Hand-over note after the visit to the prosthetics clinics

The customer fits electric arm prostheses, lends them to wearers and repairs them in its own workshops. It wants a 3D printed myoelectric hand, adult size, left side, about 200 a year. Price class: middle. Our hand goes under the customer's cosmetic glove, which keeps off dirt and rain.

What it must do:
- Pinch with 67 N between the thumb and the index and middle fingers, and hold on without current.
- Open to at least 85 mm between the pads, and close fully within 1.5 s running free.
- Carry 1.5 kg with the glove on.
- Make about 300 grips a day, with two years between services.
- Withstand 67 N from outside on one fingertip. A fall or a forced finger shouldn't ruin it.
- Turn at the wrist by hand, all the way round, and stay put against 2 N m.
- Have an off switch that the other hand can reach.

Limits:
- 360 g, without glove and battery.
- 185 mm from wrist face to fingertips, 85 mm across the knuckles, and 45 mm across over the first 15 mm, the usual adult wrist.

It mates with the customer's forearm:
- A hollow spigot, 32 mm outside and 27 mm inside, reaches 9 mm in. It has four dimples 90° apart, 5.5 mm above the wrist face, and a small clocking key. Nothing of ours may stand out below that face.
- A four-pole coaxial plug on the axis brings 7.4 V and two electrode signals. We may draw 12 W.

Repairs: the workshops want to change the electronics without taking the fingers apart. They have hand tools and a small press.

Our side: we are a printing service with a small precision machine shop. There is no money for moulds at this volume, and two fitters build every hand.

# The design

**What 67 N asks at the knuckle**

The finger pads lie about 84 mm from the knuckle axis. They face partly upward, so the pinch acts on a lever of about 70 mm: 67 N × 0.070 m = 4.7 N m. The thumb needs 67 × 0.058 = 3.9 N m about its own axis.

**One motor or five**

A motor in every digit would let the fingers wrap round an object. The motor that suits this pinch weighs 26 g, so five take 130 g of the 360 g before any gears. I use one motor, and four rigid fingers that swing together.

The thumb could then stand still. But 85 mm of opening would ask 61° of the fingers, which at the speed found below takes 1.6 s. So the thumb moves too. A link from the fingers' crank pushes its heel, 19 mm from the thumb's axis and nearly square to it when the hand is shut. The fingers swing 47° and the thumb 37°, and the pads part by about 102 mm. In a pinch the link carries 3.9 / 0.019 = 205 N. It acts 15 mm from the knuckle and adds 3.1 N m there, so the drive must give 7.8 N m.

**The ratio has a floor and a ceiling**

The motor is a coreless 17 × 26 mm unit. It runs at 9,500 rpm in the hand and gives 10 mN m at a current limit of 1.54 A, which is 11.4 W. I reckon with 63% efficiency. Torque asks for at least 7.8 / (0.010 × 0.63) = 1,240 to 1. Closing in 1.5 s allows at most 1,830.

- Two planetary stages with a 10-tooth sun and a 68-tooth ring give 7.8² = 60.8.
- An 11-tooth pinion on a 62-tooth wheel gives 5.64.
- A 10-tooth pinion on a sector cut to 43 teeth gives 4.3.

Together that is 1,475 to 1: 9.3 N m peak, 4.4 N m at the motor's rated torque, and 38°/s. A full pinch is therefore a short effort, after which the current goes off.

**Holding on without current**

A self-locking worm is the simple answer, but it passes less than half of its power. The 9.3 N m would fall below 5. I use a backlock instead: a flat-wire spring inside a hardened 17 mm drum. The motor's side winds the spring in and turns it; the fingers' side spreads it and is held.

It sits between the two planetary stages. There the largest torque from the fingers is 70 N mm, against 550 N mm behind the second stage. I estimate that it holds 200 N mm, to be tested.

**A forced finger must slip somewhere**

With the drive locked, a forced finger would load the gear teeth without limit. So the wheel is clamped between two greased bronze washers by a 1,520 N disc spring: 2 × 0.11 × 1,520 N × 9.2 mm = 3.1 N m. The motor reaches about 2.4 N m there. At the knuckle the clutch slips at 3.1 × 4.3 = 13.3 N m, or about 160 N square to a finger at its pad.

**Getting the torque into printed fingers**

Keying the nylon fingers to the 6 mm knuckle shaft would put the pinch's 4.7 N m on a lever of about 3 mm: 1,600 N. A cross pin 15.5 mm from the axis brings that down to 300 N. Two steel levers, dowelled to the sector, drive this pin between the index and middle fingers. The knuckle shaft carries torque across through ground hexagons to a third lever inside the ring finger, which holds the pin's far end.

The index finger bends at 67 N × 34 mm / 183 mm³ = 12 MPa at mid-length, against 48 MPa for the nylon.

**A frame of plates on a round base**

A closed printed palm would be stiffer, but the gears and digits have to go in from the side, and their bores must be sized after printing. So three nylon plates stand on a round base. The drive is screwed to the middle one. Each of the two plates that take the grip is dowelled to the base by two knurled barrel nuts. The third centres on the reducer's nose and the two shafts, and is screwed down last, so that it can't force them out of line.

**How the pieces are made**

At 200 a year without moulds, the frame, digits, collar, cap and switch slider are powder-printed PA12. Bearing bores and pin seats are sized afterwards, each piece in one set-up or jig. The motor sleeve and reducer housing are turned aluminium.

The wheel, output pinion, main shaft and sector are 16MnCr5, hobbed and case-hardened, because these small teeth carry the most: 7.8 N m / 17.2 mm = 450 N on the sector. The pinions have a positive profile shift against undercut. Flat levers and washers are laser-cut. The finger levers are reamed through their sector's ground dowel holes, and the three stay together as a set.

Motor, ball bearings, most plain bushes, springs for clutch and wrist, dowels and screws are bought.

**A wrist that turns round a plug**

A hollow M12 × 1.5 stud under the base turns in the collar between acetal washers. A disc spring presses with 600 N. At a friction of 0.2, and mean radii of 13.3 and 10 mm, it holds 0.2 × 600 × 0.0233 = 2.8 N m. The upper washer's edge, 18.5 mm out, keeps the wrist seated up to 11 N m; 67 N on the very tip of a finger, with the hand wide open, gives 10.2.

The coaxial socket hangs through the stud from the control board in the base, so no cable twists. Only the motor's two leads cross the palm. They run over the middle plate and behind the reducer to a plug in the base. The controller reads contact and end of travel from the motor current, so no sensor wires enter the fingers.

**Order of assembly, and repair**

1. Build the reducer from its output end, screw it and the motor to the middle plate, then add the clutch and main shaft.
2. Put the slider and the board into the base, close it with the stud, and dowel on the middle plate.
3. Slide in the digits from the thumb's side, and add the outer plate.
4. Press on the ring finger, then add the side plate and little finger.
5. Hook on the thumb spring, which takes up play, and fit the collar.

The board comes out downward after collar, stud and two screws. The motor's plug is held back from above, where the drive leaves 5 mm, while the board drops off it.

**Check against the brief**

- Pinch 67 N: met on paper without the glove when shut, with 7.8 N m of 9.3. Wide open it takes about 8.5, too close for an efficiency that I only reckon with. That and the pinch with the glove are to be measured; if either falls short, the ratio must rise towards its ceiling. Holding without current: to be tested.
- Opening: met, about 102 mm. Closing: met, 1.2 s running free; with the glove it will be slower.
- 1.5 kg: needs a friction of 14.7 / (2 × 67) = 0.11 at the pads. To be tested with the glove.
- Two years of grips: to be tested.
- 67 N on one fingertip: not shown. The wrist's thin margin, 11 N m against 10.2, is used up if the disc spring is 7.5% weak, as its standard allows, so it needs a stronger one. The strength of fingers and frame is to be worked out and tested.
- A fall: partly missed. The clutch guards gears and shafts only until the levers meet their stop on the main shaft, wide open; beyond that nothing slips. And near the slip torque the nylon frame comes close to its strength and may bend. So before release a replaceable part between levers and fingers must be made to break above the slip torque, and the plates, the base's lugs and the collar must be thickened to outlast it. Both have to be drop-tested, and take from the 40 g left.
- Wrist: met on paper, 2.8 N m. Switch: on the front of the base; working it through the glove is to be tested.
- Mass: my budget was 280 g, and the pieces add up to about 320. Met as drawn, and to be weighed with the thicker frame and the thumb's latch.
- Size: met in length, 166 mm of 185, and in width, 74 mm of 85 across shaft end and cap. At the wrist the base is drawn at the full 45 mm, which leaves nothing for printing tolerance, so it must become slightly smaller. Nothing stands below the wrist face.
- Forearm: the 32 mm bore and the four set screws, 5.5 mm up, suit the spigot as described. Its tolerance, and the key's size and angle, must be asked of the customer.
- Power: met at 7.4 V, 11.4 W for the motor and about 0.1 W for the controller, of 12. Missed on freshly charged cells: 8.4 V × 1.54 A = 12.9 W. The controller must be made to cap the motor's voltage. Electronics: met, they come out without touching the fingers.
- Price: not costed.

One more trade-off remains: the ring finger is pressed on with its lever, so changing it is press work.

**Caught on a flat battery**

With a flat battery the grip opens only by forcing the clutch, so a wearer could be held fast to a handle, or trap someone's fingers. Before release the thumb's root, which stays in reach beside a gripped handle, needs a latch to its heel that the other hand can open through the glove under a full pinch, so that the thumb swings free; its exact place and weight have to be worked out. The model doesn't have this latch yet, nor the breakable part and the thicker plates, lugs and collar that a fall calls for.

design.py (build123d, millimetres) builds the pieces and their assembly, and ends with product, the parts list, where each made piece names the folder of its shop programs. Its other words: bodies: what moves as one, the first standing still; joins: how the copies of a body hold; joints: a tree, each at 0 in the pose drawn; holds_by: the pair that keeps a setting, or hand, or load; stops: copies that meet at the end of a range; loops: pins that close a linkage; couples: gears, screws, belts and cables; springs: their two ends; cables: drawn only; order: each copy with the way it comes from, and how far; show: about six seconds of the product at work; stands: false if it is held, hung or bolted down; mounted: what a wall, door or bench holds; part_of: the larger machine; yearly: how many are made in a year; spec: the ratings, loads, sizes and flows of such a product; drives: what moves each axis; tools: tool points with their payload; tolerances: datums, sizes and fits that matter, by piece. Part 1 of 3:

FILE: design.py
"""One-motor myoelectric hand, left side, without shell and glove.

X runs across the palm toward the little finger, Y toward the back of the hand, Z from the wrist to the fingertips.
The frame's pieces and the digits are built in those axes; round pieces stand on their own Z, which lies along X when they are placed.
"""

import math

from build123d import *


LOW = (Align.CENTER, Align.CENTER, Align.MIN)


def polar(centre, radius, angle):
    return centre[0] + radius * math.cos(math.radians(angle)), centre[1] + radius * math.sin(math.radians(angle))


def bearing_of(start, end):
    return math.degrees(math.atan2(end[1] - start[1], end[0] - start[0]))


def apex(a, from_a, b, from_b):
    """The point at these distances from a and b, left of the way from a to b."""
    span = math.dist(a, b)
    return polar(a, from_a, bearing_of(a, b) + math.degrees(math.acos((from_a**2 + span**2 - from_b**2) / (2 * from_a * span))))


# Gears: module, teeth, profile shift; all run in grease
SUN = (0.3, 10, 0.4)
PLANET = (0.3, 29, -0.4)
RING = (0.3, 68, -0.4)
OUTPUT_PINION = (0.5, 11, 0.35)
WHEEL = (0.5, 62, -0.35)
MAIN_PINION = (0.8, 10, 0.4)
SECTOR = (0.8, 43, -0.4)
BACKLASH, TOPPED = 0.08, 0.1  # in modules: off each gear's tooth, and off the pinions' tips, so that they can be hardened
SECTOR_TEETH = 7
STAGE_RATIO = 1 + RING[1] / SUN[1]
SPUR_RATIO = WHEEL[1] / OUTPUT_PINION[1]
SECTOR_RATIO = SECTOR[1] / MAIN_PINION[1]


def centre_distance(a, b):
    return a[0] * (a[1] + b[1]) / 2


def tip_d(gear):
    module, teeth, shift = gear
    return module * (teeth + 2 + 2 * shift - 2 * TOPPED * (shift > 0))


# Axes, as (Y, Z)
DRIVE = (6, 47)
KNUCKLE = (17, 78.5)
THUMB_PIVOT = (-25.5, 81.5)
MAIN = apex(DRIVE, centre_distance(OUTPUT_PINION, WHEEL), KNUCKLE, centre_distance(MAIN_PINION, SECTOR))
CRANK_R, CRANK_ANGLE = 15.5, 92
CROSS_PIN = polar(KNUCKLE, CRANK_R, CRANK_ANGLE)
HEEL_R, HEEL_ANGLE = 19, -20  # square to the link when the hand is shut
HEEL_PIN = polar(THUMB_PIVOT, HEEL_R, HEEL_ANGLE)
HEEL_PEG, CHEEK_PEG = (-14, 73), (-11, 54)  # the thumb spring's ends
OPENS, CLOSES = -13.5, 33.3
PIVOT_D, PIN_D, KNUCKLE_D = 5, 4, 6  # shafts and link pins; the cross pin in the index finger; the knuckle shaft where it carries torque
RUN, PILOT = 0.05, 0.03  # clearance of running fits and of pilots, off the shaft
PRESS, FIRM = 0.02, 0.05  # interference of ground metal in reamed holes; of turned seats, and of pins in nylon
GAP = 0.3  # beside printed faces

# Collar and wrist joint
COLLAR_D, COLLAR_H, COLLAR_ROOM, COLLAR_WEB = 40, 13.6, 37, (10.5, 13.5)
COLLAR_BORE, COLLAR_RING_Z, GLUE = 32, 1.2, 0.2  # a tapped ring, glued into the collar, takes the forearm socket's spigot
GRUB_Z, GRUB_ANGLE, NOTCH_ANGLE = 5.5, -32, -51
GRUB_L, GRUB_POINT = 5, 1.2  # the points go into dimples of the spigot
STUD_D, STUD_PITCH, STUD_END, STUD_FLAT = 12, 1.5, 1.5, 5.2  # M12 x 1.5, hollow for the socket, with two flats
STUD_PLATE_D, STUD_PLATE_T, STUD_BORE = 40, 2, 8
STUD_SCREW_R, STUD_SCREW_L, STUD_INSERT_L, STUD_WINDOW_D = 17, 8, 5.7, 5  # the heads of the board's screws lie in the windows
WRIST_WASHER, BACK_WASHER, KEY_WASHER_T = (37, 12.3, 0.5), (26, 12.3, 0.5), 1.5  # over and under the collar's web: outside, bore, thickness
WRIST_SPRING = (25, 12.2, 0.7, 0.95)  # outside, bore, thickness, fitted height: 600 N, so the wrist turns at 2.8 N m and stays seated to 11

# Base
BASE_D, BASE_Z, DECK_Z = 45, 14, 26
ROOM_D, ROOM_FRONT, ROOF_Z = 39, -18.5, 24
RIB_X, RIB_W, RIB_H = 7.5, 4, 2.2  # under the roof, where the middle cheek stands
POST_D = 3  # backs the board where the forearm's plug pushes
LEDGE = [(-25, -13), (-8, -20.8), (-8, 20.8), (-25, 16)]  # carries the thumb-side cheek
LEDGE_Z = (19, 23)
FRONT_LUG, LUG_R, LUG_T = (-7.5, 31.5), 4.5, 4.5
INNER_REAR_LUG, OUTER_REAR_LUG, SIDE_LUG = (16, 31.5), (11.5, 31), (3, 30)
SIDE_LUG_X, SIDE_LUG_W = (16.3, 21.5), 7
BARREL_D, BARREL_L, BARREL_HEAD = 5, 9.2, (7.5, 1)  # barrel nuts, which dowel each cheek to its lugs
FRAME_WASHER = (7, 3.2, 0.5)  # ISO 7089 M3
SLIDER_L, SLIDER_H, SLIDER_T, SLIDER_Z, SLIDER_FLAT = 17, 6, 3.3, 20, -20.5
SLIDER_STEM, SLIDER_STEM_Z, SLIDER_OVERTRAVEL = (6.3, 5.4, 4.6), 20.1, 0.25

# Board, with its switch and sockets
BOARD_D, BOARD_T, BOARD_Z, BOARD_NOTCH = 38, 1.2, 17.8, 7.8
BOARD_LATCH, BOARD_LATCH_Y = (11.5, 2), -16  # the slider's feet run in this slot, which keeps it in the base
BOARD_SCREWS = [(14.5, -3.7), (-14.5, 3.7)]
SWITCH_Y, SWITCH_BODY, SWITCH_LEVER, SWITCH_TRAVEL, SWITCH_PITCH = -12.3, (8.5, 3.5, 3.7), (2, 4, 1.5), 2, 2.5
MOTOR_HEADER, HEADER_PITCH = (12.3, 3.5), 2  # JST PH
SOCKET_D, SOCKET_PIN_R, SOCKET_PIN_ANGLES = 7.5, 2.7, (225, 315, 150, 30)  # plus, ground, open, close
DRIVER_AT, DRIVER_BODY, DRIVER_PITCH, DRIVER_SPAN = (0, 8), (4.4, 5, 1.1), 0.65, 6.4  # HTSSOP-16
LEAD_L = 2  # as clipped

# Cheeks: faces along X, and outlines round circles (Y, Z, radius; negative where hollow)
OUTER_CHEEK_X, MIDDLE_CHEEK_X, SIDE_PLATE_X = (-30, -25), (3.5, 9), (27.5, 32)
EAR_R, THUMB_EAR_R, OUTER_EAR_R, OUTER_EAR_X = 6, 5.6, 6.8, (-21, -16.6)
MAIN_EAR_R = 8  # of the two cheeks that take the grip
MIDDLE_CHEEK = [(-11, DECK_Z + GAP + 1, 1), (17.5, DECK_Z + GAP + 4, 4), (19, 74, 8), (*KNUCKLE, MAIN_EAR_R), (1, 82.5, -8), (-3, 95, -20),
                (*THUMB_PIVOT, THUMB_EAR_R), (-21, 75, 9), (-18.8, 54.5, -8)]
CHEEK_PAD, CHEEK_PAD_T = [(1, 67, 7), (15, 60, 8), (19, 74, 7.5), (*KNUCKLE, MAIN_EAR_R - 0.5), (1, 82.5, -8.4)], 2  # boss from the main shaft to the knuckle
OUTER_CHEEK = [(-12, 28, 2), (14.5, 28, 2), (*DRIVE, 16), (*KNUCKLE, MAIN_EAR_R), (-6, 81, 4), (-3, 65, 10.3), (-4, 48, 10)]
SIDE_PLATE = [(-6.5, 30, 3), (4, 30.5, 3.5), (21, 68, -2), (*KNUCKLE, EAR_R), (-2.5, 78.5, -6), (-8.5, 65, 6.8)]
# The outer cheek's arm and the rib behind it: Y, from X, to X, from Z, to Z
OUTER_ARM = [(11, -29.8, -25.2, 66, 84), (-1, -32, -24.6, 58, 85), (-7, -31.5, -22.5, 58, 86), (-13, -29.6, -20.5, 61, 87.5), (-20, -25, -16.7, 69.5, 88.3),
             (THUMB_PIVOT[0], *OUTER_EAR_X, 74.9, 88.1)]
LEAD_FINGERS, LEAD_FINGER_R, LEAD_FINGER_L = (38, 62), 13.5, 5.6  # hold the motor's leads down on its sleeve
SIDE_PLATE_HOLES, SIDE_HOLE_DEPTH = [(-7.8, 67.8), (7.6, 65.3)], 2
FOOT_X, FOOT_Y, FOOT_TOP = 16.5, (-4.5, 9), 33

# Digits: rows of (Y, Z, X of the middle, half width, half depth) from root to tip
INDEX = [(16, 79, -17.8, 4.4, 5.6), (12.8, 90, -17.8, 5.2, 9.9), (18.8, 101, -18.2, 5.5, 7.8), (20.4, 115, -18.6, 5.2, 6.7), (18, 130, -18.7, 4.9, 6.1),
         (14, 143.5, -18.5, 4.7, 5.3), (6.4, 152.7, -18.2, 4.7, 4.9), (-0.6, 159.5, -17.8, 4.9, 4.9)]
MIDDLE = [(17, 79, -0.5, 4, 6.2), (17, 90, 0, 5.4, 8.3), (21.7, 101, 0.4, 5.3, 7.2), (23.6, 115, 0.7, 4.9, 6.3), (21.6, 130, 0.7, 4.6, 5.5),
          (17.3, 143.5, 0.6, 4.5, 4.8), (10.3, 153, 0.4, 4.6, 4.5), (3.2, 160.5, 0, 4.8, 4.5)]
RING_FINGER = [(17, 79, 17.5, 4.4, 6.2), (18.5, 91, 17.5, 6.4, 8.3), (21, 103, 17.5, 5.6, 7.5), (20.5, 118, 17.5, 5.2, 6.4), (17, 132, 17.5, 4.8, 5.6),
               (12, 144, 17.5, 4.6, 5), (4.5, 152.5, 17.5, 4.6, 4.6), (-3, 159, 17.5, 4.6, 4.4)]
LITTLE = [(17, 79, 35.3, 3.6, 6.2), (17.5, 90, 35, 5, 7.8), (19, 101, 35, 5.6, 7.4), (17.5, 115, 35, 5.2, 6.2), (13, 126.5, 35, 4.8, 5.4),
          (6, 136.5, 35, 4.4, 4.6), (-1.5, 144, 35, 4.2, 4)]
THUMB = [(-18.5, 77.5, -6, 8, 6), (-29.5, 81.5, -6.5, 8.6, 8.9), (-41, 87.3, -7, 7.8, 7.8), (-51, 95.8, -7.6, 7.2, 6.6), (-58.4, 104.5, -8.1, 6.9, 5.5),
         (-61.7, 113.7, -8.4, 6.9, 4.5), (-64.3, 122, -8.5, 6.9, 3.8), (-67.8, 128.7, -8.5, 4.8, 3)]
HEEL = [(*THUMB_PIVOT, 7), (*HEEL_PIN, 5.4)]
BALL = [(*THUMB_PIVOT, 5.4), (-25, 73, 5.5), (-20.5, 66.8, 3), (*HEEL_PIN, 3)]  # the root's fuller side, beside the middle cheek
FULLNESS = 2.4  # 2 is an ellipse
PAD_SET, PAD_TILT = 1.6, 20  # finger pads: from the tip's centre, and tilted up
GROOVES = (1.6, 0.9, 0.5)  # grip texture, to the rim of each pad: pitch, width, depth
HUB_R, BOSS_D = 7, 8.5
INDEX_X, MIDDLE_X, RING_X, LITTLE_X, THUMB_X = (-23.7, -15), (-3, 2.2), (12, 23.5), (32.8, 38.6), (-15.3, 2.2)
INDEX_BORES, INNER_BORES, LITTLE_BORES = (PIVOT_D, PIN_D), (KNUCKLE_D, PIVOT_D), (PIVOT_D, PIVOT_D)  # on the knuckle shaft and on the cross pin
CAP_D, CAP_T = 12.5, 3.5
CAP_BORES = [(9.4, 1), (PIVOT_D + GAP, 2.6)]  # diameter and depth, over the clip and on the shaft

# Finger hub and link
HUB_X, SECTOR_W, LEVER_T, LINK_T = -9, 8, 2, 5
OUTER_LEVER_X, OUTER_LEVER_R = (18.5, 21.5), (4.8, 4.3)  # in the ring finger's root: the knuckle shaft drives the cross pin's far end through it
SECTOR_HEX, LEVER_HEX, HEX_PRESS = 6, 5, (0.04, 0.03)  # across the flats of the knuckle shaft's two ground hexagons, and their interference
PRESS_WAY_D = 7  # through the ring finger's outer wall: the sleeve that presses the outer lever onto its hexagon bears on steel
PINION_W, MAIN_D = 7.4, 6.4  # the main shaft's teeth, and its body
SECTOR_ANGLE, DOWEL_D, DOWEL_R, DOWEL_SPREAD = 211, 3, 9.5, 20  # the dowels locate in the sector, and are pressed into both levers
DOWELS = [polar((0, 0), DOWEL_R, SECTOR_ANGLE + way * DOWEL_SPREAD) for way in (-1, 1)]
LINK_L, LINK_EYE_R = math.dist(HEEL_PIN, CROSS_PIN), 5
LINK = [(0, 0, LINK_EYE_R), (10, -4.8, -6), (LINK_L, 0, LINK_EYE_R), (11, -3.3, 12)]  # arched over the sector
SPRING_X, SPRING_D, SPRING_WIRE = -17.7, 4, 0.45
PEG_D, PEG_L, PEG_HEAD, PEG_FREE = 2.5, 8, (4.4, 1.5), 4.2  # ISO 8746, and how far it stands out of the cheek's boss
HEEL_SLOT_Y = HEEL_PEG[0] - PEG_D  # the flat floor of the link's slot in the thumb: the peg's hole opens wholly into the slot

# Drive: stations along X
MOTOR_D, MOTOR_L, MOTOR_PILOT, MOTOR_SCREW_R = 17, 26, 6, 5
SLEEVE_D, FLANGE_D, HOUSING_D = 22, 30, 26
SLEEVE_END, MOTOR_FACE, SLEEVE_FLANGE, SLEEVE_FLOOR = -22.5, 5.4, (7, 10), 8
HOUSING_FLANGE_END, HOUSING_END = 15.5, 21.8
NOSE_D, NOSE_WINDOW, HOUSING_FLAT = 10, 2, (11.5, 19.4)  # the nose holds both bearings of the pinion; window for the wheel, and flat for the clutch's nut: from the axis, from X
DRIVE_SCREW_R, DRIVE_SCREW_ANGLES = 13.25, (20, 140, 260)
RING_D, RING_W, RING_TIP_D, PLANET_W, THRUST_T = 23, 2.7, 19.7, 2.5, 0.3
DRUM_BORE, DRUM_W = 17, 4.4
FIRST_RING_X = SLEEVE_FLOOR + THRUST_T
DRUM_X = FIRST_RING_X + RING_W
SECOND_RING_X = DRUM_X + DRUM_W + THRUST_T
OUTPUT_CARRIER_X = SECOND_RING_X + RING_W
PLANET_R, PLANET_PIN = centre_distance(SUN, PLANET), 2
PLANET_ANGLES = (0, 120, 240)
CARRIER_D, FIRST_CARRIER_T, OUTPUT_CARRIER_T = 16, 1.4, 1.7
CAM_X, CAM_D, CAM_T, CAM_FLANGE = DRUM_X + FIRST_CARRIER_T + 0.05, 15.2, 2.9, 0.4
CAM_NOTCH, CAM_SWING, CAM_ROOT, CAM_CORNER = 4, 20, 3.3, 1.1  # a pin drives the cam only through a leg of the spring; the legs may lie 23 degrees off
LOCK_WIRE, LOCK_PITCH, LOCK_BEND, LOCK_LEG, LOCK_COILS = (0.6, 0.3), 0.31, 1.5, 1.7, 6  # flat wire, on edge
LOCK_FLANGE_D = DRUM_BORE - 0.4  # of the carrier and the cam, between which the spring lies
BEARING = (4, 8, 3)  # MR84ZZ: bore, outside, width
BEARING_SHOULDERS = (5.2, 6.9)
METAL_SEAT, NYLON_SEAT = BEARING[1] - 0.01, BEARING[1] - FIRM
NOSE_BEARINGS_X = (20.8, SIDE_PLATE_X[0])
NOSE_BEARING_X, NOSE_END = NOSE_BEARINGS_X[0], NOSE_BEARINGS_X[1] + BEARING[2]
WHEEL_X = (24.2, 27.2)
OUTPUT_FLAT, MAIN_FLAT = 1.6, 2.05  # from the axis

# Slip clutch in the wheel: greased, run in on the bench, and set to 3.1 N m against the motor's 2.4 before its nut's thread locker cures
CLUTCH_X, CLUTCH_THREAD, CLUTCH_PITCH, CLUTCH_FLANGE = (19.6, 27.3), 8, 0.5, (21.2, 1.1)
CLUTCH_WASHER, WHEEL_RECESS, WHEEL_BORE, WHEEL_WEB = (21.4, 15.2, 0.3), 26.4, 15, (24.9, 25.9)
PRESSURE_PLATE_T, PRESSURE_FLAT = 1, 6.5  # keyed to the hub, so that spring and nut never slip
DISC_SPRING = (20, 10.2, 1.1, 1.2)  # outside, bore, thickness, fitted height
NUT_D, NUT_FLATS, NUT_T, NUT_PILOT = 12.4, 11, 2.6, 0.9
PRESSURE_PLATE_X = WHEEL_WEB[0] - CLUTCH_WASHER[2] - PRESSURE_PLATE_T
NUT_SEAT = PRESSURE_PLATE_X - DISC_SPRING[3]


def stepped(steps, edge, inside=False):
    """Points (radius, z) along steps (diameter, from z, to z), with a chamfer on each corner that stands out."""
    out, points = -1 if inside else 1, []
    for k, (d, z0, z1) in enumerate(steps):
        for z, way, other in ((z0, 1, k - 1), (z1, -1, k + 1)):
            rise = out * (d - steps[other][0]) / 2 if 0 <= other < len(steps) else edge * 2
            size = min(edge, rise / 2, (z1 - z0) / 3)
            points += [(d / 2 - out * size, z), (d / 2, z + way * size)][::way] if size > 0.08 else [(d / 2, z)]
    return points


def from_x(start, *steps):
    """Steps (diameter, the X where it ends) as (diameter, from z, to z) on a piece that begins at X = start."""
    ends = [start, *(x for _, x in steps)]
    return [(d, a - start, b - start) for (d, _), a, b in zip(steps, ends, ends[1:])]


def header_pins(count):
    return [((k - (count - 1) / 2) * HEADER_PITCH, 0) for k in range(count)]


# Turned pieces: steps outside, steps inside, chamfer
MAIN_X, OUTPUT_X = OUTER_CHEEK_X[1] - BEARING[2] + 0.1, OUTPUT_CARRIER_X + 0.2
STUB_END, MAIN_BUSH_X, MAIN_FLOAT = NOSE_END - 0.1, SLEEVE_FLANGE[0] - 5, 0.2
MAIN_TEETH_X, OUTPUT_TEETH_X = (HUB_X - PINION_W / 2, HUB_X + PINION_W / 2), (WHEEL_X[0] - 0.2, WHEEL_X[1] + 0.1)
SUN_TEETH_X = (CAM_X + CAM_T, OUTPUT_CARRIER_X - 0.1)
KNUCKLE_X, CLIPS_X = (OUTER_CHEEK_X[0] - 2.2, LITTLE_X[1] + 0.1 + CAP_BORES[1][1]), (OUTER_CHEEK_X[0] - 0.9, LITTLE_X[1] + 0.2)
CROSS_X, SECTOR_X = (-22, 37.5), (HUB_X - SECTOR_W / 2, HUB_X + SECTOR_W / 2)
THUMB_SHAFT_X, THUMB_JOURNAL_D, THUMB_HEAD_D = (OUTER_EAR_X[0] - 1.2, MIDDLE_CHEEK_X[1]), 7, 8.6  # through both ears
KEY_WASHER_Z = COLLAR_WEB[0] - BACK_WASHER[2] - KEY_WASHER_T
STUD_THREAD_L, STUD_FLAT_L = KEY_WASHER_Z + 0.5 - STUD_END, COLLAR_WEB[0] - STUD_END

SLEEVE = (from_x(SLEEVE_END, (SLEEVE_D - PILOT, SLEEVE_FLANGE[0]), (FLANGE_D, SLEEVE_FLANGE[1])),
          from_x(SLEEVE_END, (SLEEVE_D - 2, MOTOR_FACE - 6), (MOTOR_D + 0.1, MOTOR_FACE), (MOTOR_PILOT, MOTOR_FACE + 1.1), (4.4, SLEEVE_FLOOR), (RING_D + FIRM + 0.04, SLEEVE_FLANGE[1])), 0.4)
HOUSING = (from_x(SLEEVE_FLANGE[1], (FLANGE_D, HOUSING_FLANGE_END), (HOUSING_D, HOUSING_END), (NOSE_D - PILOT, NOSE_END)),
           from_x(SLEEVE_FLANGE[1], (RING_D, OUTPUT_CARRIER_X), (CARRIER_D + 1, NOSE_BEARING_X - 0.5), (BEARING_SHOULDERS[1], NOSE_BEARING_X),
                  (METAL_SEAT, NOSE_END)), 0.4)
RING_BLANK = ([(RING_D + FIRM, 0, RING_W)], [(RING_TIP_D, 0, RING_W)], 0.2)
DRUM = ([(RING_D + FIRM, 0, DRUM_W)], [(DRUM_BORE, 0, DRUM_W)], 0.3)
PLANET_BLANK = ([(tip_d(PLANET), 0, PLANET_W)], [(PLANET_PIN + 0.03, 0, PLANET_W)], 0.1)
SUN_BLANK = (from_x(DRUM_X + 0.1, (PLANET_PIN + PRESS, SUN_TEETH_X[0]), (tip_d(SUN), SUN_TEETH_X[1])), [], 0.15)
FIRST_CARRIER = ([(LOCK_FLANGE_D, 0, FIRST_CARRIER_T)], [(PLANET_PIN + 0.1, 0, FIRST_CARRIER_T)], 0.1)
CAM_BLANK = ([(CAM_D, 0, CAM_T - CAM_FLANGE), (LOCK_FLANGE_D, CAM_T - CAM_FLANGE, CAM_T)], [(PLANET_PIN, 0, CAM_T)], 0.1)
OUTPUT_CARRIER = (from_x(OUTPUT_CARRIER_X, (CARRIER_D, OUTPUT_CARRIER_X + OUTPUT_CARRIER_T), (5.6, NOSE_BEARING_X)),
                  from_x(OUTPUT_CARRIER_X, (3, NOSE_BEARING_X)), 0.1)
OUTPUT_SHAFT = (from_x(OUTPUT_X, (BEARING[0], NOSE_BEARING_X + BEARING[2]), (4.5, OUTPUT_TEETH_X[0]), (tip_d(OUTPUT_PINION), OUTPUT_TEETH_X[1]),
                       (4.5, SIDE_PLATE_X[0]), (BEARING[0], STUB_END)), [], 0.2)
MAIN_SHAFT = (from_x(MAIN_X, (BEARING[0] - RUN, OUTER_CHEEK_X[1] + MAIN_FLOAT), (MAIN_D, MAIN_TEETH_X[0]), (tip_d(MAIN_PINION), MAIN_TEETH_X[1]),
                     (MAIN_D, MAIN_BUSH_X - MAIN_FLOAT), (PIVOT_D - RUN, SIDE_PLATE_X[0] - MAIN_FLOAT), (BEARING[0] - RUN, STUB_END)), [], 0.2)
JOURNAL_BUSH = ([(BEARING[1], 0, BEARING[2])], [(BEARING[0], 0, BEARING[2])], 0.2)  # knurled outside
WHEEL_BLANK = (from_x(WHEEL_X[0], (tip_d(WHEEL), WHEEL_X[1])),
               from_x(WHEEL_X[0], (WHEEL_RECESS, WHEEL_WEB[0]), (WHEEL_BORE, WHEEL_WEB[1]), (WHEEL_RECESS, WHEEL_X[1])), 0.15)
CLUTCH_BOSS_X = (PRESSURE_PLATE_X + 0.15, WHEEL_WEB[0] - 0.15)  # the length of its flats
CLUTCH_RELIEF = (CLUTCH_THREAD - 0.7, CLUTCH_BOSS_X[0] - 0.9, CLUTCH_BOSS_X[0])
CLUTCH_HUB = (from_x(CLUTCH_X[0], (CLUTCH_THREAD, CLUTCH_BOSS_X[0]), (WHEEL_BORE - RUN, CLUTCH_X[1] - CLUTCH_FLANGE[1]), (CLUTCH_FLANGE[0], CLUTCH_X[1])),
              from_x(CLUTCH_X[0], (4, CLUTCH_X[1])), 0.15)
CLUTCH_HOLE, PRESSURE_HOLE = (PIVOT_D, MAIN_FLAT + RUN / 2, 2), (CLUTCH_WASHER[1], PRESSURE_FLAT + 0.1, 2)
CLUTCH_NUT = ([(NUT_D, 0, NUT_T), (DISC_SPRING[1] - 0.2, NUT_T, NUT_T + NUT_PILOT)], [(CLUTCH_THREAD, 0, NUT_T + NUT_PILOT)], 0.15)
KNUCKLE_SHAFT = (from_x(KNUCKLE_X[0], (PIVOT_D - RUN, INDEX_X[1]), (KNUCKLE_D - RUN, SECTOR_X[0]), (SECTOR_HEX + 0.75, SECTOR_X[1]), (KNUCKLE_D - RUN, OUTER_LEVER_X[0]),
                        (LEVER_HEX + 0.6, OUTER_LEVER_X[1]), (PIVOT_D - RUN, KNUCKLE_X[1])), [], 0.3)
KNUCKLE_HEXES = [(flats + press, *KNUCKLE_SHAFT[0][step][1:]) for flats, press, step in zip((SECTOR_HEX, LEVER_HEX), HEX_PRESS, (2, 4))]
CLIP_GROOVE = (4, 0.8)  # for DIN 6799 4
CLIP_GROOVES = [[x - KNUCKLE_X[0] - 0.05 + side for side in (0, CLIP_GROOVE[1])] for x in CLIPS_X]
CROSS_SHAFT = (from_x(CROSS_X[0], (PIN_D + FIRM, INDEX_X[1]), (PIVOT_D - RUN, MIDDLE_X[0]), (PIVOT_D + FIRM, CROSS_X[1])), [], 0.2)  # goes in thin end first
HEEL_SHAFT = (from_x(THUMB_X[0], (PIVOT_D + FIRM, HUB_X - LINK_T / 2 - 0.5), (PIVOT_D - RUN, THUMB_X[1] - 0.5)), [], 0.3)  # knurled on its thick end
THUMB_SHAFT = (from_x(THUMB_SHAFT_X[0], (THUMB_HEAD_D, OUTER_EAR_X[0]), (THUMB_JOURNAL_D + FIRM, OUTER_EAR_X[1]), (PIVOT_D - RUN, THUMB_SHAFT_X[1])), [], 0.25)
THUMB_SEAT_D = PIVOT_D - RUN - FIRM  # in the middle cheek: the shaft is pressed into both ears
THUMB_TAP, THUMB_SLOT = (8.5, 10), (1.5, 0.7)  # depth of thread and of drill; width and depth of the slot that holds it
BARREL = ([(BARREL_HEAD[0], 0, BARREL_HEAD[1]), (BARREL_D + FIRM, BARREL_HEAD[1], BARREL_HEAD[1] + BARREL_L)], [(3, 0, BARREL_HEAD[1] + BARREL_L)], 0.3)  # knurled
COLLAR_RING = ([(COLLAR_ROOM - GLUE, 0, COLLAR_WEB[0] - COLLAR_RING_Z)], [(COLLAR_BORE, 0, COLLAR_WEB[0] - COLLAR_RING_Z)], 0.4)
STUD = (from_x(STUD_END, (STUD_D, BASE_Z), (STUD_PLATE_D, BASE_Z + STUD_PLATE_T)), from_x(STUD_END, (STUD_BORE, BASE_Z + STUD_PLATE_T)), 0.4)
STUD_SCREWS = [polar((0, 0), STUD_SCREW_R, 45 + 90 * k) for k in range(4)]
KEY_WASHER_HOLE = (BACK_WASHER[1], STUD_FLAT + 0.15, 2)
COUNTERSINK_D, STUD_SCREW_SUNK = 5.7, 0.1  # for ISO 7046 M2.5: the heads lie clear of the washer

# Places on the frame
CHEEK_PEG_X, HEEL_PEG_X = (SPRING_X + way * (SPRING_D / 2 + 0.1) for way in (1, -1))  # under the heads
SIDE_BUSH_X, SIDE_SCREW_X = SIDE_PLATE_X[0] + 4, SIDE_LUG_X[1] + 6
OUTER_LUG_X = (OUTER_CHEEK_X[1], OUTER_CHEEK_X[1] + LUG_T)
MIDDLE_LUG_X, REAR_LUG_X = (MIDDLE_CHEEK_X[1], MIDDLE_CHEEK_X[1] + LUG_T), (MIDDLE_CHEEK_X[0] - LUG_T, MIDDLE_CHEEK_X[0])
MIDDLE_BORES = [(MAIN, PIVOT_D + 2), (KNUCKLE, KNUCKLE_D + 2), (FRONT_LUG, BARREL_D), (INNER_REAR_LUG, BARREL_D)]
LUG_BORES = [(FRONT_LUG, *OUTER_LUG_X), (OUTER_REAR_LUG, *OUTER_LUG_X[::-1]), (FRONT_LUG, *MIDDLE_LUG_X), (INNER_REAR_LUG, *REAR_LUG_X)]  # from the barrel's side
BOARD_TOP, STUD_TOP = BOARD_Z + BOARD_T, BASE_Z + STUD_PLATE_T
LEVER_Z, SLIDER_Y = BOARD_TOP + SWITCH_BODY[2] / 2, SLIDER_FLAT - 0.2
GRUB_ANGLES = [GRUB_ANGLE + 90 * k for k in range(4)]
GRUBS = [Rot(0, 0, angle) * Pos(COLLAR_BORE / 2, 0, GRUB_Z) * Rot(0, 90, 0) for angle in GRUB_ANGLES]

# Places in the drive
THRUST_WASHER = (RING_D - 0.4, 4.6, THRUST_T)
HOUSING_TURN = bearing_of(DRIVE, MAIN)  # its window faces the main shaft
DRIVE_SCREWS, HOUSING_SCREWS = ([polar((0, 0), DRIVE_SCREW_R, angle - turn) for angle in DRIVE_SCREW_ANGLES] for turn in (0, HOUSING_TURN))
HOUSING_CUTS = [(NOSE_WINDOW, NOSE_BEARING_X + BEARING[2], NOSE_BEARINGS_X[1]), (*HOUSING_FLAT, HOUSING_END)]  # from the axis, from X, to X
MOTOR_SCREWS = [(0, MOTOR_SCREW_R), (0, -MOTOR_SCREW_R)]
MOTOR_SCREW_SINK = (3.4, 1.4)
HOUSING_TAP = (4.1, 4.7)  # depth of thread and of the flat-bottomed hole
PLANET_PINS = [polar((0, 0), PLANET_R, angle) for angle in PLANET_ANGLES]
LOCK_R = (DRUM_BORE - LOCK_WIRE[0]) / 2
LOCK_ENDS = (PLANET_ANGLES[1] - CAM_SWING / 2, (LOCK_COILS + 1) * 360 + CAM_SWING / 2)  # degrees where the coil begins and ends: each leg lies midway between a pin and the cam
LOCK_RISE = LOCK_PITCH * (LOCK_ENDS[1] - LOCK_ENDS[0]) / 360
OUTPUT_FLAT_END, MAIN_FLAT_START = NOSE_BEARING_X - OUTPUT_X, CLUTCH_X[0] - MAIN_X

# Sector, levers and spring
SECTOR_HUB_R, SECTOR_SPAN = 5.5, 360 * SECTOR_TEETH / SECTOR[1] - 5  # the sides run out through the last gaps
SECTOR_DOWELS = [polar((0, 0), DOWEL_R, way * DOWEL_SPREAD) for way in (-1, 1)]
CRANK = polar((0, 0), CRANK_R, CRANK_ANGLE)
STOP_ANGLE = bearing_of(KNUCKLE, MAIN) - OPENS  # each lever's horn meets the main shaft here, and ends the opening
STOP_WAY, STOP_R, HORN_R = STOP_ANGLE + 130, MAIN_D / 2 + 0.3, 1.5
STOP = polar(polar((0, 0), centre_distance(MAIN_PINION, SECTOR), STOP_ANGLE), MAIN_D / 2 - STOP_R, STOP_WAY)
LEVER = [(0, 0, 5.6), (*CRANK, 4.8), (-11, 8, -6), (*DOWELS[0], 3.5), (*STOP, -STOP_R), (*polar(STOP, STOP_R + HORN_R + 0.02, STOP_WAY - 15), HORN_R)]
LEVER_BORES, LEVER_DOWELS = [((0, 0), KNUCKLE_D), (CRANK, PIVOT_D)], [(dowel, DOWEL_D - PRESS) for dowel in DOWELS]
LEVER_HOLES = LEVER_BORES + LEVER_DOWELS
OUTER_LEVER = [(0, 0, OUTER_LEVER_R[0]), (CRANK_R, 0, OUTER_LEVER_R[1])]
OUTER_LEVER_HOLES = [((0, 0), LEVER_HEX - 0.2), ((CRANK_R, 0), PIVOT_D + FIRM - PRESS)]
LINK_HOLES = [((x, 0), PIVOT_D + 2) for x in (0, LINK_L)]
SPRING_WAY = bearing_of(CHEEK_PEG, HEEL_PEG)
SPRING_ENDS = [polar(CHEEK_PEG, PEG_D / 2, SPRING_WAY), polar(HEEL_PEG, -PEG_D / 2, SPRING_WAY)]
SPRING_L, SPRING_HOOKS = math.dist(*SPRING_ENDS), 2 * PEG_D  # between the pegs, and what the hooks add: they bear on the far sides


def thumb_turn(fingers):
    """How far the link turns the thumb when the fingers turn."""
    return bearing_of(THUMB_PIVOT, apex(polar(KNUCKLE, CRANK_R, CRANK_ANGLE + fingers), LINK_L, THUMB_PIVOT, HEEL_R)) - HEEL_ANGLE


def swung(centre, angle):
    """A turn about an axis along X."""
    return Pos(0, *centre) * Rot(angle, 0, 0) * Pos(0, *centre).inverse()


def tip_of(rows):
    y, z, x, *_ = rows[-1]
    return Vector(x, y, z)


def pad_plane(rows):
    """Along the line from the index to the middle fingertip, so that these two pads lie in one plane."""
    across = tip_of(MIDDLE) - tip_of(INDEX)
    return Plane(Plane(tip_of(rows), x_dir=across, z_dir=across.cross(Vector(0, 0, 1))).location * Rot(-PAD_TILT, 0, 0)).offset(PAD_SET)


# The thumb's pad lies across the index and middle pads when the hand is shut
INDEX_PAD, MIDDLE_PAD = pad_plane(INDEX), pad_plane(MIDDLE)
BETWEEN_PADS = Pos((MIDDLE_PAD.origin - INDEX_PAD.origin) / 2) * INDEX_PAD.location
THUMB_PAD = Plane(swung(THUMB_PIVOT, -thumb_turn(CLOSES)) * swung(KNUCKLE, CLOSES) * BETWEEN_PADS * Rot(180, 0, 0))

# Places on the board
SWITCH_PINS = [(k * SWITCH_PITCH, 0) for k in (-1, 0, 1)]
SWITCH_PLACE = Location((0, SWITCH_Y, BOARD_TOP))
MOTOR_HEADER_PLACE = Location((*MOTOR_HEADER, BOARD_TOP), (0, 0, 90))
SOCKET_PINS, SOCKET_PLACE = [polar((0, 0), SOCKET_PIN_R, angle) for angle in SOCKET_PIN_ANGLES], Location((0, 0, BOARD_Z))
BOARD_PINS = [(SWITCH_PLACE, SWITCH_PINS, 0.9), (MOTOR_HEADER_PLACE, header_pins(2), 0.75), (SOCKET_PLACE, SOCKET_PINS, 1)]


def turned(shape):
    """The solid of revolution about Z."""
    outside, inside, edge = shape
    bore = stepped(inside, min(edge, 0.3), inside=True) if inside else [(0, 0), (0, outside[-1][2])]
    with BuildPart() as blank:
        with BuildSketch(Plane.XZ):
            Polygon(*stepped(outside, edge), *reversed(bore), align=None)
        revolve(axis=Axis.Z)
    return blank.part


def outline(circles):
    """The face inside a band that runs anticlockwise round circles (x, y, radius), and clockwise round those whose radius is negative."""
    lines = []
    for (*a, ra), (*b, rb) in zip(circles, circles[1:] + circles[:1]):
        normal = bearing_of(a, b) - math.degrees(math.acos((ra - rb) / math.dist(a, b)))
        lines.append(Edge.make_line(polar(a, ra, normal), polar(b, rb, normal)))
    arcs = [Edge.make_tangent_arc(a @ 1, a % 1, b @ 0) for a, b in zip(lines, lines[1:] + lines[:1])]
    return Face(Wire([edge for pair in zip(lines, arcs) for edge in pair]))


def tooth_flank(gear, internal=False):
    """Points (radius, degrees from the tooth's middle) up one involute flank; of a ring gear, up the flank of a gap."""
    module, teeth, shift = gear
    pitch, pressure = module * teeth / 2, math.radians(20)
    base = pitch * math.cos(pressure)
    low, high = (RING_TIP_D / 2, pitch + module * (1.25 + shift)) if internal else (pitch - module * (1.25 - shift), tip_d(gear) / 2)
    half = (math.pi / 2 + 2 * shift * math.tan(pressure) + (BACKLASH if internal else -BACKLASH)) / teeth + math.tan(pressure) - pressure
    start = max(low, base)
    radii = [low] * (low < base) + [start, start + 0.4 * (high - start), high]
    rolls = [math.acos(min(base / r, 1)) for r in radii]
    return [(r, math.degrees(half - math.tan(roll) + roll)) for r, roll in zip(radii, rolls)]


def toothed(gear, internal=False):
    """A gear's face, with a tooth on +X; for a ring gear, its hollow."""
    flank, step, edges = tooth_flank(gear, internal), 360 / gear[1], []
    for k in range(gear[1]):
        rising, falling = ([polar((0, 0), r, k * step + way * a) for r, a in flank] for way in (-1, 1))
        for side in (rising, falling):
            edges += [Edge.make_line(*side[:2])] * (len(side) > 3) + [Edge.make_three_point_arc(*side[-3:])]
        edges.append(Edge.make_three_point_arc(rising[-1], polar((0, 0), flank[-1][0], k * step), falling[-1]))
        edges.append(Edge.make_three_point_arc(falling[0], polar((0, 0), flank[0][0], (k + 0.5) * step), polar((0, 0), flank[0][0], (k + 1) * step - flank[0][1])))
    face = Face(Wire(edges))
    return face if face.normal_at().Z > 0 else -face


def tooth_gaps(gear, z0, z1):
    """What the hob takes from a blank between two heights."""
    return Solid.extrude(Pos(0, 0, z0) * Face(Wire.make_circle(tip_d(gear) / 2 + 1), [toothed(gear).outer_wire()]), (0, 0, z1 - z0))


def flatted(d, flat, count=1):
    """A round with one flat on +X, or two that face each other."""
    with BuildSketch() as section:
        Circle(d / 2)
        with PolarLocations(flat, count):
            Rectangle(d, d, align=(Align.MIN, Align.CENTER), mode=Mode.SUBTRACT)
    return section.sketch


def hexagon(flats):
    """A broached socket, with two of its flats square to X."""
    with BuildSketch() as section:
        RegularPolygon(flats / 2, 6, major_radius=False, rotation=30)
        fillet(section.vertices(), 0.5)
    return section.sketch


def rod(centre, d, x0, x1):
    """A cylinder along X."""
    return Solid.make_cylinder(d / 2, x1 - x0, Plane.YZ.shift_origin((0, *centre)).offset(x0))


def slab(face, x0, x1):
    """A face in (Y, Z), drawn out along X."""
    return Solid.extrude(Plane.YZ.offset(x0) * face, (x1 - x0, 0, 0))


def seat(centre, d, mouth, floor, lead=0.3):
    """A bore along X with a lead-in at its mouth."""
    plane = Plane((mouth, *centre), z_dir=(floor - mouth, 0, 0))
    return Solid.make_cylinder(d / 2, abs(floor - mouth), plane).fuse(Solid.make_cone(d / 2 + lead, d / 2, lead, plane))


def limb(rows):
    """A digit lofted through its rows, at even steps, and rounded off beyond the last."""
    count = list(range(len(rows)))
    spine = Edge.make_spline([Vector(x, y, z) for y, z, x, *_ in rows], parameters=count).geom_adaptor()
    sizes = Edge.make_spline([Vector(wide, deep, k) for k, (*_, wide, deep) in enumerate(rows)], parameters=count).geom_adaptor()
    stations = [(Vector(spine.Value(t)), Vector(spine.DN(t, 1)).normalized(), *Vector(sizes.Value(t))) for t in (k / 3 for k in range(3 * count[-1] + 1))]
    end, heading, wide, deep, _ = stations[-1]
    stations += [(end + heading * deep * math.sin(t), heading, wide * math.cos(t), deep * math.cos(t), 0) for t in map(math.radians, (32, 58, 80))]
    unit = [[math.copysign(abs(v) ** (2 / FULLNESS), v) for v in polar((0, 0), 1, 22.5 * k + 90)] for k in range(16)]
    sections = []
    for centre, heading, wide, deep, _ in stations:
        plane = Plane(centre, x_dir=(1, 0, 0), z_dir=(0, heading.Y, heading.Z))
        points = [plane.from_local_coords((wide * u, deep * v)) for u, v in unit]
        sections.append(Wire([Edge.make_spline(points, periodic=True, parameters=list(range(len(points) + 1)))]))
    return Solid.make_loft(sections)


def padded(solid, plane):
    """A digit with its tip cut flat at a plane, and grooved there in two diagonal rows."""
    pitch, wide, deep = GROOVES
    with BuildPart() as digit:
        add(solid)
        with Locations(plane):
            Box(30, 34, 10, align=LOW, mode=Mode.SUBTRACT)
        for turn in (45, -45):
            with BuildSketch(Plane(plane.location * Rot(0, 0, turn) * Rot(90, 0, 0))):
                with GridLocations(pitch, 0, 18, 1):
                    Polygon((-wide / 2 + deep / 2, -deep), (wide / 2 - deep / 2, -deep), (wide / 2 + deep / 2, deep), (-wide / 2 - deep / 2, deep), align=None)
            extrude(amount=14, both=True, mode=Mode.SUBTRACT)
    return digit.part


def finger(rows, hub_x, bores, bosses, reliefs):
    """A finger with its hub, the cross pin's bosses, and reliefs for what it turns beside."""
    with BuildPart() as part:
        add(padded(limb(rows), pad_plane(rows)))
        add(rod(KNUCKLE, 2 * HUB_R, *hub_x))
        add(bosses)
        for relief in reliefs:
            add(relief, mode=Mode.SUBTRACT)
        add(seat(KNUCKLE, bores[0], hub_x[0], hub_x[1] + 5), mode=Mode.SUBTRACT)
        add(rod(CROSS_PIN, bores[1], CROSS_X[0] - 5, CROSS_X[1] + 5), mode=Mode.SUBTRACT)
    return part.part


def lever_room():
    return slab(outline([(*polar(KNUCKLE, 12, 180), 16), (*polar(KNUCKLE, 12, 0), 16), (*polar(CROSS_PIN, 12, 0), 5.8), (*polar(CROSS_PIN, 12, 180), 5.8)]), INDEX_X[1], MIDDLE_X[0])


def cone(centre, x0, r0, x1, r1):
    return Solid.make_cone(r0, r1, abs(x1 - x0), Plane((x0, *centre), z_dir=(x1 - x0, 0, 0)))


def make_index_finger():
    return finger(INDEX, INDEX_X, INDEX_BORES, [rod(CROSS_PIN, BOSS_D, CROSS_X[0], INDEX_X[1])], [lever_room()])


def make_middle_finger():
    reliefs = [lever_room(), rod(KNUCKLE, 2 * MAIN_EAR_R + 1.6, MIDDLE_X[1], MIDDLE_CHEEK_X[1])]
    return finger(MIDDLE, MIDDLE_X, INNER_BORES, [rod(CROSS_PIN, BOSS_D, MIDDLE_X[0], MIDDLE_CHEEK_X[1])], reliefs)


def make_ring_finger():
    bosses = [cone(CROSS_PIN, RING_X[0] + 3, 6.5, MIDDLE_CHEEK_X[1] + GAP, BOSS_D / 2), cone(CROSS_PIN, RING_X[1] - 3, 6.3, SIDE_PLATE_X[0], 5),
              slab(outline([(*KNUCKLE, HUB_R - 0.2), (*CROSS_PIN, 6.4)]), RING_X[0] + 4, RING_X[1])]
    slot = outline([(*polar(KNUCKLE, -HUB_R, CRANK_ANGLE), OUTER_LEVER_R[0] + 2 * GAP), (*CROSS_PIN, OUTER_LEVER_R[1] + GAP)])  # the outer lever goes in from below
    reliefs = [rod(KNUCKLE, 2 * HUB_R + 1, RING_X[1], SIDE_PLATE_X[1]), slab(slot, OUTER_LEVER_X[0] - GAP, OUTER_LEVER_X[1] + GAP),
               rod(KNUCKLE, PRESS_WAY_D, OUTER_LEVER_X[1], RING_X[1]),
               rod(MAIN, tip_d(WHEEL) + 2 * GAP, *RING_X)]  # the hub passes the wheel on its way in
    return finger(RING_FINGER, RING_X, INNER_BORES, bosses, reliefs)


def make_little_finger():
    bosses = [cone(CROSS_PIN, LITTLE_X[0] + 1, 6.1, SIDE_PLATE_X[0] + GAP, 5)]
    reliefs = [rod(KNUCKLE, 2 * HUB_R + 3, SIDE_PLATE_X[0], LITTLE_X[0]), rod(KNUCKLE, CAP_D + 1, LITTLE_X[1], LITTLE_X[1] + 5), rod(CROSS_PIN, BOSS_D, CROSS_X[1] + GAP, LITTLE_X[1] + 5)]
    return finger(LITTLE, LITTLE_X, LITTLE_BORES, bosses, reliefs)


def make_thumb():
    slot_x = (HUB_X - LINK_T / 2 - GAP, HUB_X + LINK_T / 2 + GAP)
    with BuildPart() as thumb:
        add(padded(limb(THUMB), THUMB_PAD))
        split(bisect_by=Plane.YZ.offset(THUMB_X[1]), keep=Keep.BOTTOM)
        add([slab(outline(HEEL), *THUMB_X), slab(outline(BALL), slot_x[1], THUMB_X[1])])
        add(slab(outline([(*THUMB_PIVOT, 4), (*HEEL_PEG, 3.2), (*HEEL_PIN, 4)]), THUMB_X[0], slot_x[0]))  # lobe for the spring's peg
        with Locations((HUB_X, HEEL_SLOT_Y, HEEL_PIN[1])):  # the link's slot
            Box(slot_x[1] - slot_x[0], HEEL_R, 2 * HEEL_R, align=(Align.CENTER, Align.MIN, Align.CENTER), mode=Mode.SUBTRACT)
        add(rod(THUMB_PIVOT, PIVOT_D + 2, THUMB_X[0] - 1, THUMB_X[1]), mode=Mode.SUBTRACT)
        add(seat(HEEL_PIN, PIVOT_D, *THUMB_X), mode=Mode.SUBTRACT)
        add(rod(HEEL_PEG, PEG_D, THUMB_X[0], HUB_X), mode=Mode.SUBTRACT)
    return thumb.part


def make_knuckle_cap():
    with BuildPart() as cap:
        Cylinder(CAP_D / 2, CAP_T, align=LOW)
        fillet(cap.edges().sort_by(Axis.Z)[-1], 1)
        for d, depth in CAP_BORES:
            Cylinder(d / 2, depth, align=LOW, mode=Mode.SUBTRACT)
    return cap.part


def bearing_pocket(centre, mouth, way):
    """The seat of a journal bush, relieved behind the shaft."""
    return seat(centre, NYLON_SEAT, mouth, mouth + way * BEARING[2]).fuse(seat(centre, BEARING_SHOULDERS[1], mouth, mouth + way * (BEARING[2] + 0.4)))


def make_outer_cheek():
    x0, x1 = OUTER_CHEEK_X
    peg_r, peg_angle = math.dist(THUMB_PIVOT, HEEL_PEG), bearing_of(THUMB_PIVOT, HEEL_PEG)
    peg_way = [(*polar(THUMB_PIVOT, peg_r, peg_angle + thumb_turn(fingers)), PEG_HEAD[0] / 2 + 0.6) for fingers in (CLOSES, CLOSES / 3, OPENS)]
    with BuildPart() as cheek:
        add(slab(outline(OUTER_CHEEK), x0, x1))
        fillet(cheek.faces().sort_by(Axis.X)[0].edges(), 1)
        for rows in zip(OUTER_ARM, OUTER_ARM[1:]):  # carries the thumb's second ear
            for y, left, right, low, high in rows:
                with BuildSketch(Plane.XZ.offset(-y)):
                    with Locations(((left + right) / 2, (low + high) / 2)):
                        RectangleRounded(right - left - 0.1, high - low, 1)
            loft()
        add(rod(THUMB_PIVOT, 2 * OUTER_EAR_R, *OUTER_EAR_X))
        add(slab(outline(peg_way), HEEL_PEG_X - PEG_HEAD[1] - GAP, OUTER_EAR_X[1]), mode=Mode.SUBTRACT)  # room for the heel's peg
        add([rod(THUMB_PIVOT, THUMB_HEAD_D + 2 * GAP, x0, OUTER_EAR_X[0]), seat(THUMB_PIVOT, THUMB_JOURNAL_D, *OUTER_EAR_X)], mode=Mode.SUBTRACT)
        add(cone(CHEEK_PEG, x1, 2.9, CHEEK_PEG_X - PEG_FREE, 2.5))
        add(rod(CHEEK_PEG, PEG_D - PRESS, x0, CHEEK_PEG_X), mode=Mode.SUBTRACT)  # printed small, and reamed
        add([seat(KNUCKLE, PIVOT_D + 2, x1, x0), bearing_pocket(MAIN, x1, -1), rod(MAIN, BEARING[1] + 2 * GAP, x1, OUTER_EAR_X[1])], mode=Mode.SUBTRACT)
        add([seat(FRONT_LUG, BARREL_D, x0, x1), seat(OUTER_REAR_LUG, BARREL_D, x1, x0)], mode=Mode.SUBTRACT)
    return cheek.part


def make_middle_cheek():
    x0, x1 = MIDDLE_CHEEK_X
    with BuildPart() as cheek:
        add(slab(outline(MIDDLE_CHEEK), x0, x1))
        chamfer(cheek.edges().filter_by(Axis.X, reverse=True), 0.4)
        add(slab(outline(CHEEK_PAD), x1, x1 + CHEEK_PAD_T))
        add([cone(polar(DRIVE, LEAD_FINGER_R, angle), x0, 1.4, x0 - LEAD_FINGER_L, 1.2) for angle in LEAD_FINGERS])
        add([rod(DRIVE, FLANGE_D + 2 * GAP, SLEEVE_FLANGE[0], x1 + CHEEK_PAD_T), seat(DRIVE, SLEEVE_D, SLEEVE_FLANGE[0], x0)], mode=Mode.SUBTRACT)
        add([seat(centre, d, x0, x1 + CHEEK_PAD_T) for centre, d in (*MIDDLE_BORES, (THUMB_PIVOT, THUMB_SEAT_D))], mode=Mode.SUBTRACT)
        add([rod((DRIVE[0] + y, DRIVE[1] + z), 2.2, x0, x1) for y, z in DRIVE_SCREWS], mode=Mode.SUBTRACT)
    return cheek.part


def make_side_plate():
    """Centred on the reducer's nose and the two shafts; its foot has play on the base's lug until it is screwed down."""
    x0, x1 = SIDE_PLATE_X
    with BuildPart() as plate:
        add(slab(outline(SIDE_PLATE), x0, x1))
        fillet(plate.faces().sort_by(Axis.X)[-1].edges(), 1.2)
        with BuildSketch(Plane.YZ.offset(FOOT_X)):  # foot that forks over the base's lug
            with Locations((sum(FOOT_Y) / 2, (DECK_Z + GAP + FOOT_TOP) / 2)):
                RectangleRounded(FOOT_Y[1] - FOOT_Y[0], FOOT_TOP - DECK_Z - GAP, 1)
        extrude(amount=x0 - FOOT_X)
        with Locations((SIDE_LUG_X[1], *SIDE_LUG)):
            Box(10, SIDE_LUG_W + 2 * GAP, 12, align=(Align.MAX, Align.CENTER, Align.CENTER), mode=Mode.SUBTRACT)
        add(rod(KNUCKLE, 2 * EAR_R + 1, SIDE_BUSH_X, x1), mode=Mode.SUBTRACT)
        add(seat(KNUCKLE, PIVOT_D + 2, SIDE_BUSH_X, x0), mode=Mode.SUBTRACT)
        add([bearing_pocket(MAIN, x0, 1), seat(DRIVE, NOSE_D, x0, NOSE_END + 0.2)], mode=Mode.SUBTRACT)
        add([seat(centre, 2, x1, x1 - SIDE_HOLE_DEPTH, 0.5) for centre in SIDE_PLATE_HOLES], mode=Mode.SUBTRACT)
        add(rod(SIDE_LUG, 2.5, FOOT_X, x1), mode=Mode.SUBTRACT)
        add(rod(SIDE_LUG, 4.2, SIDE_SCREW_X, x1), mode=Mode.SUBTRACT)
    return plate.part


def lug(centres, radius, x0, x1):
    """Stands on the deck, round one hole or along a row of them."""
    feet = [(centres[0][0] - radius + 0.2, DECK_Z - 1, 0.2), (centres[-1][0] + radius - 0.2, DECK_Z - 1, 0.2)]
    return slab(outline(feet + [(y, z, radius) for y, z in reversed(centres)]), x0, x1)

def make_base():
    with BuildPart() as base:
        with Locations((0, 0, BASE_Z)):
            Cylinder(BASE_D / 2, DECK_Z - BASE_Z, align=LOW)
        chamfer(base.edges().filter_by(GeomType.CIRCLE).sort_by(Axis.Z)[0], 0.4)
        for z, shrink in ((LEDGE_Z[0], 0.78), (LEDGE_Z[1], 1), (DECK_Z, 1)):
            with BuildSketch(Plane.XY.offset(z)):
                Polygon(*[(x * shrink, y * shrink) for x, y in LEDGE], align=None)
        loft(ruled=True)
        add([lug([FRONT_LUG, OUTER_REAR_LUG], LUG_R, *OUTER_LUG_X), lug([FRONT_LUG], LUG_R, *MIDDLE_LUG_X), lug([INNER_REAR_LUG], LUG_R, *REAR_LUG_X),
             lug([SIDE_LUG], SIDE_LUG_W / 2, *SIDE_LUG_X)])
        with BuildSketch(Plane.XY.offset(BASE_Z)):  # room for the board, round the bosses of the stud's screws
            Circle(ROOM_D / 2)
            split(bisect_by=Plane.XZ.offset(-ROOM_FRONT), keep=Keep.BOTTOM)
            with Locations(STUD_SCREWS):
                Circle(3.3, mode=Mode.SUBTRACT)
        extrude(amount=ROOF_Z - BASE_Z, mode=Mode.SUBTRACT)
        with Locations((RIB_X, 0, ROOF_Z - RIB_H)):
            Box(RIB_W, ROOM_D, RIB_H, align=LOW)
        with Locations((0, 0, BASE_Z)):
            Cylinder((STUD_PLATE_D + GAP) / 2, STUD_PLATE_T, align=LOW, mode=Mode.SUBTRACT)
        with Locations([(x, y, STUD_TOP) for x, y in STUD_SCREWS]):
            Cylinder(3.5 / 2, STUD_INSERT_L + 1.3, align=LOW, mode=Mode.SUBTRACT)
        with Locations((0, 0, BOARD_TOP + 0.1)):
            Cylinder(POST_D / 2, ROOF_Z - BOARD_TOP, align=LOW)
        with Locations([(x, y, BOARD_TOP) for x, y in BOARD_SCREWS]):
            Cylinder(2.9, ROOF_Z - BOARD_TOP, align=LOW)
            Cylinder(3 / 2, 4.8, align=LOW, mode=Mode.SUBTRACT)
        with Locations((*MOTOR_HEADER, ROOF_Z)):  # the motor's plug goes in from above
            Box(5.8, 7.4, DECK_Z - ROOF_Z, align=LOW, mode=Mode.SUBTRACT)
        with Locations((0, SLIDER_FLAT, SLIDER_Z)):
            Box(BASE_D, 5, SLIDER_H + 1, align=(Align.CENTER, Align.MAX, Align.CENTER), mode=Mode.SUBTRACT)
        with Locations((0, SLIDER_FLAT, SLIDER_STEM_Z)):
            Box(SLIDER_STEM[0] + SWITCH_TRAVEL + 2 * SLIDER_OVERTRAVEL, 6, SLIDER_STEM[2] + 2 * GAP, mode=Mode.SUBTRACT)
        add([seat(centre, BARREL_D, x0, x1) for centre, x0, x1 in LUG_BORES], mode=Mode.SUBTRACT)
        add(rod(SIDE_LUG, 3, *SIDE_LUG_X), mode=Mode.SUBTRACT)
    return base.part


def make_slider():
    """Origin: the middle of the face that glides on the base. The board, which goes in after it, brings the lever into its fork and a bar into its groove."""
    bar = (ROOM_FRONT - SLIDER_Y, BOARD_LATCH_Y - BOARD_LATCH[1] / 2 + GAP - SLIDER_Y)
    with BuildPart() as slider:
        Box(SLIDER_L, SLIDER_T, SLIDER_H, align=(Align.CENTER, Align.MAX, Align.CENTER))
        chamfer(slider.faces().sort_by(Axis.Y)[0].edges(), 0.5)
        with Locations((0, 0, SLIDER_STEM_Z - SLIDER_Z)):
            Box(*SLIDER_STEM, align=(Align.CENTER, Align.MIN, Align.CENTER))
        with Locations((0, bar[0], BOARD_TOP + GAP - SLIDER_Z)):
            Box(SWITCH_LEVER[0] + GAP, 10, 10, align=(Align.CENTER, Align.MIN, Align.CENTER), mode=Mode.SUBTRACT)
            Box(10, bar[1] - bar[0], 5, align=(Align.CENTER, Align.MIN, Align.MAX), mode=Mode.SUBTRACT)
        chamfer(slider.faces().sort_by(Axis.Z)[1:3].edges().filter_by(Axis.Y).sort_by(lambda edge: abs(edge.center().X))[:2], 0.6)  # leads the lever in
    return slider.part


def make_collar():
    with BuildPart() as collar:
        Cylinder(COLLAR_D / 2, COLLAR_H, align=LOW)
        Cylinder(COLLAR_ROOM / 2, COLLAR_WEB[0], align=LOW, mode=Mode.SUBTRACT)
        chamfer(collar.faces().sort_by(Axis.Z)[0].edges(), 0.3)
        Cylinder((STUD_D + 0.1) / 2, COLLAR_H, align=LOW, mode=Mode.SUBTRACT)
        with Locations((0, 0, COLLAR_WEB[1])):
            Cylinder(WRIST_WASHER[0] / 2 + GAP, 1, align=LOW, mode=Mode.SUBTRACT)
        with Locations(GRUBS):
            Cylinder(3.2 / 2, 10, mode=Mode.SUBTRACT)
        with Locations(Rot(0, 0, NOTCH_ANGLE) * Pos(COLLAR_D / 2, 0, 0)):  # clocks the socket's spigot
            Box(10, 1.6, 2 * COLLAR_RING_Z, mode=Mode.SUBTRACT)
    return collar.part


def make_collar_ring():
    with BuildPart() as ring:
        add(turned(COLLAR_RING))
        with Locations([Pos(0, 0, -COLLAR_RING_Z) * place for place in GRUBS]):
            Cylinder(3 / 2, 10, mode=Mode.SUBTRACT)
    return ring.part


def make_barrel_nut():
    return turned(BARREL)


def make_wrist_stud():
    top = STUD[0][-1][2]
    with BuildPart() as stud:
        add(turned(STUD))
        with PolarLocations(STUD_FLAT, 2):
            Box(2, STUD_D, STUD_FLAT_L, align=(Align.MIN, Align.CENTER, Align.MIN), mode=Mode.SUBTRACT)
        with Locations(Plane((0, 0, top - STUD_PLATE_T), z_dir=(0, 0, -1))):
            with Locations(STUD_SCREWS):
                CounterSinkHole(2.7 / 2, COUNTERSINK_D / 2, STUD_PLATE_T, counter_sink_angle=90)
        with Locations([(x, y, top) for x, y in BOARD_SCREWS]):
            Hole(STUD_WINDOW_D / 2, STUD_PLATE_T)
    return stud.part


def washer(outside, bore, thickness):
    with BuildPart() as ring:
        with BuildSketch():
            Circle(outside / 2)
            Circle(bore / 2, mode=Mode.SUBTRACT)
        extrude(amount=thickness)
    return ring.part


def make_wrist_washer():
    return washer(*WRIST_WASHER)


def make_back_washer():
    return washer(*BACK_WASHER)


def make_key_washer():
    """Turns with the stud, so that the wrist's friction doesn't reach the nut."""
    with BuildPart() as ring:
        Cylinder(BACK_WASHER[0] / 2, KEY_WASHER_T, align=LOW)
        extrude(flatted(*KEY_WASHER_HOLE), KEY_WASHER_T, mode=Mode.SUBTRACT)
    return ring.part


def make_pressure_plate():
    with BuildPart() as ring:
        Cylinder(CLUTCH_WASHER[0] / 2, PRESSURE_PLATE_T, align=LOW)
        extrude(flatted(*PRESSURE_HOLE), PRESSURE_PLATE_T, mode=Mode.SUBTRACT)
    return ring.part


def make_clutch_washer():
    return washer(*CLUTCH_WASHER)


def make_thrust_washer():
    return washer(*THRUST_WASHER)


def make_motor_sleeve():
    top = SLEEVE[0][-1][2]
    with BuildPart() as sleeve:
        add(turned(SLEEVE))
        with Locations([(x, y, top) for x, y in DRIVE_SCREWS]):
            Hole(2.2 / 2, SLEEVE_FLANGE[1] - SLEEVE_FLANGE[0])
        with Locations([(x, y, SLEEVE_FLOOR - SLEEVE_END) for x, y in MOTOR_SCREWS]):
            CounterBoreHole(1.8 / 2, MOTOR_SCREW_SINK[0] / 2, MOTOR_SCREW_SINK[1], 3)
    return sleeve.part
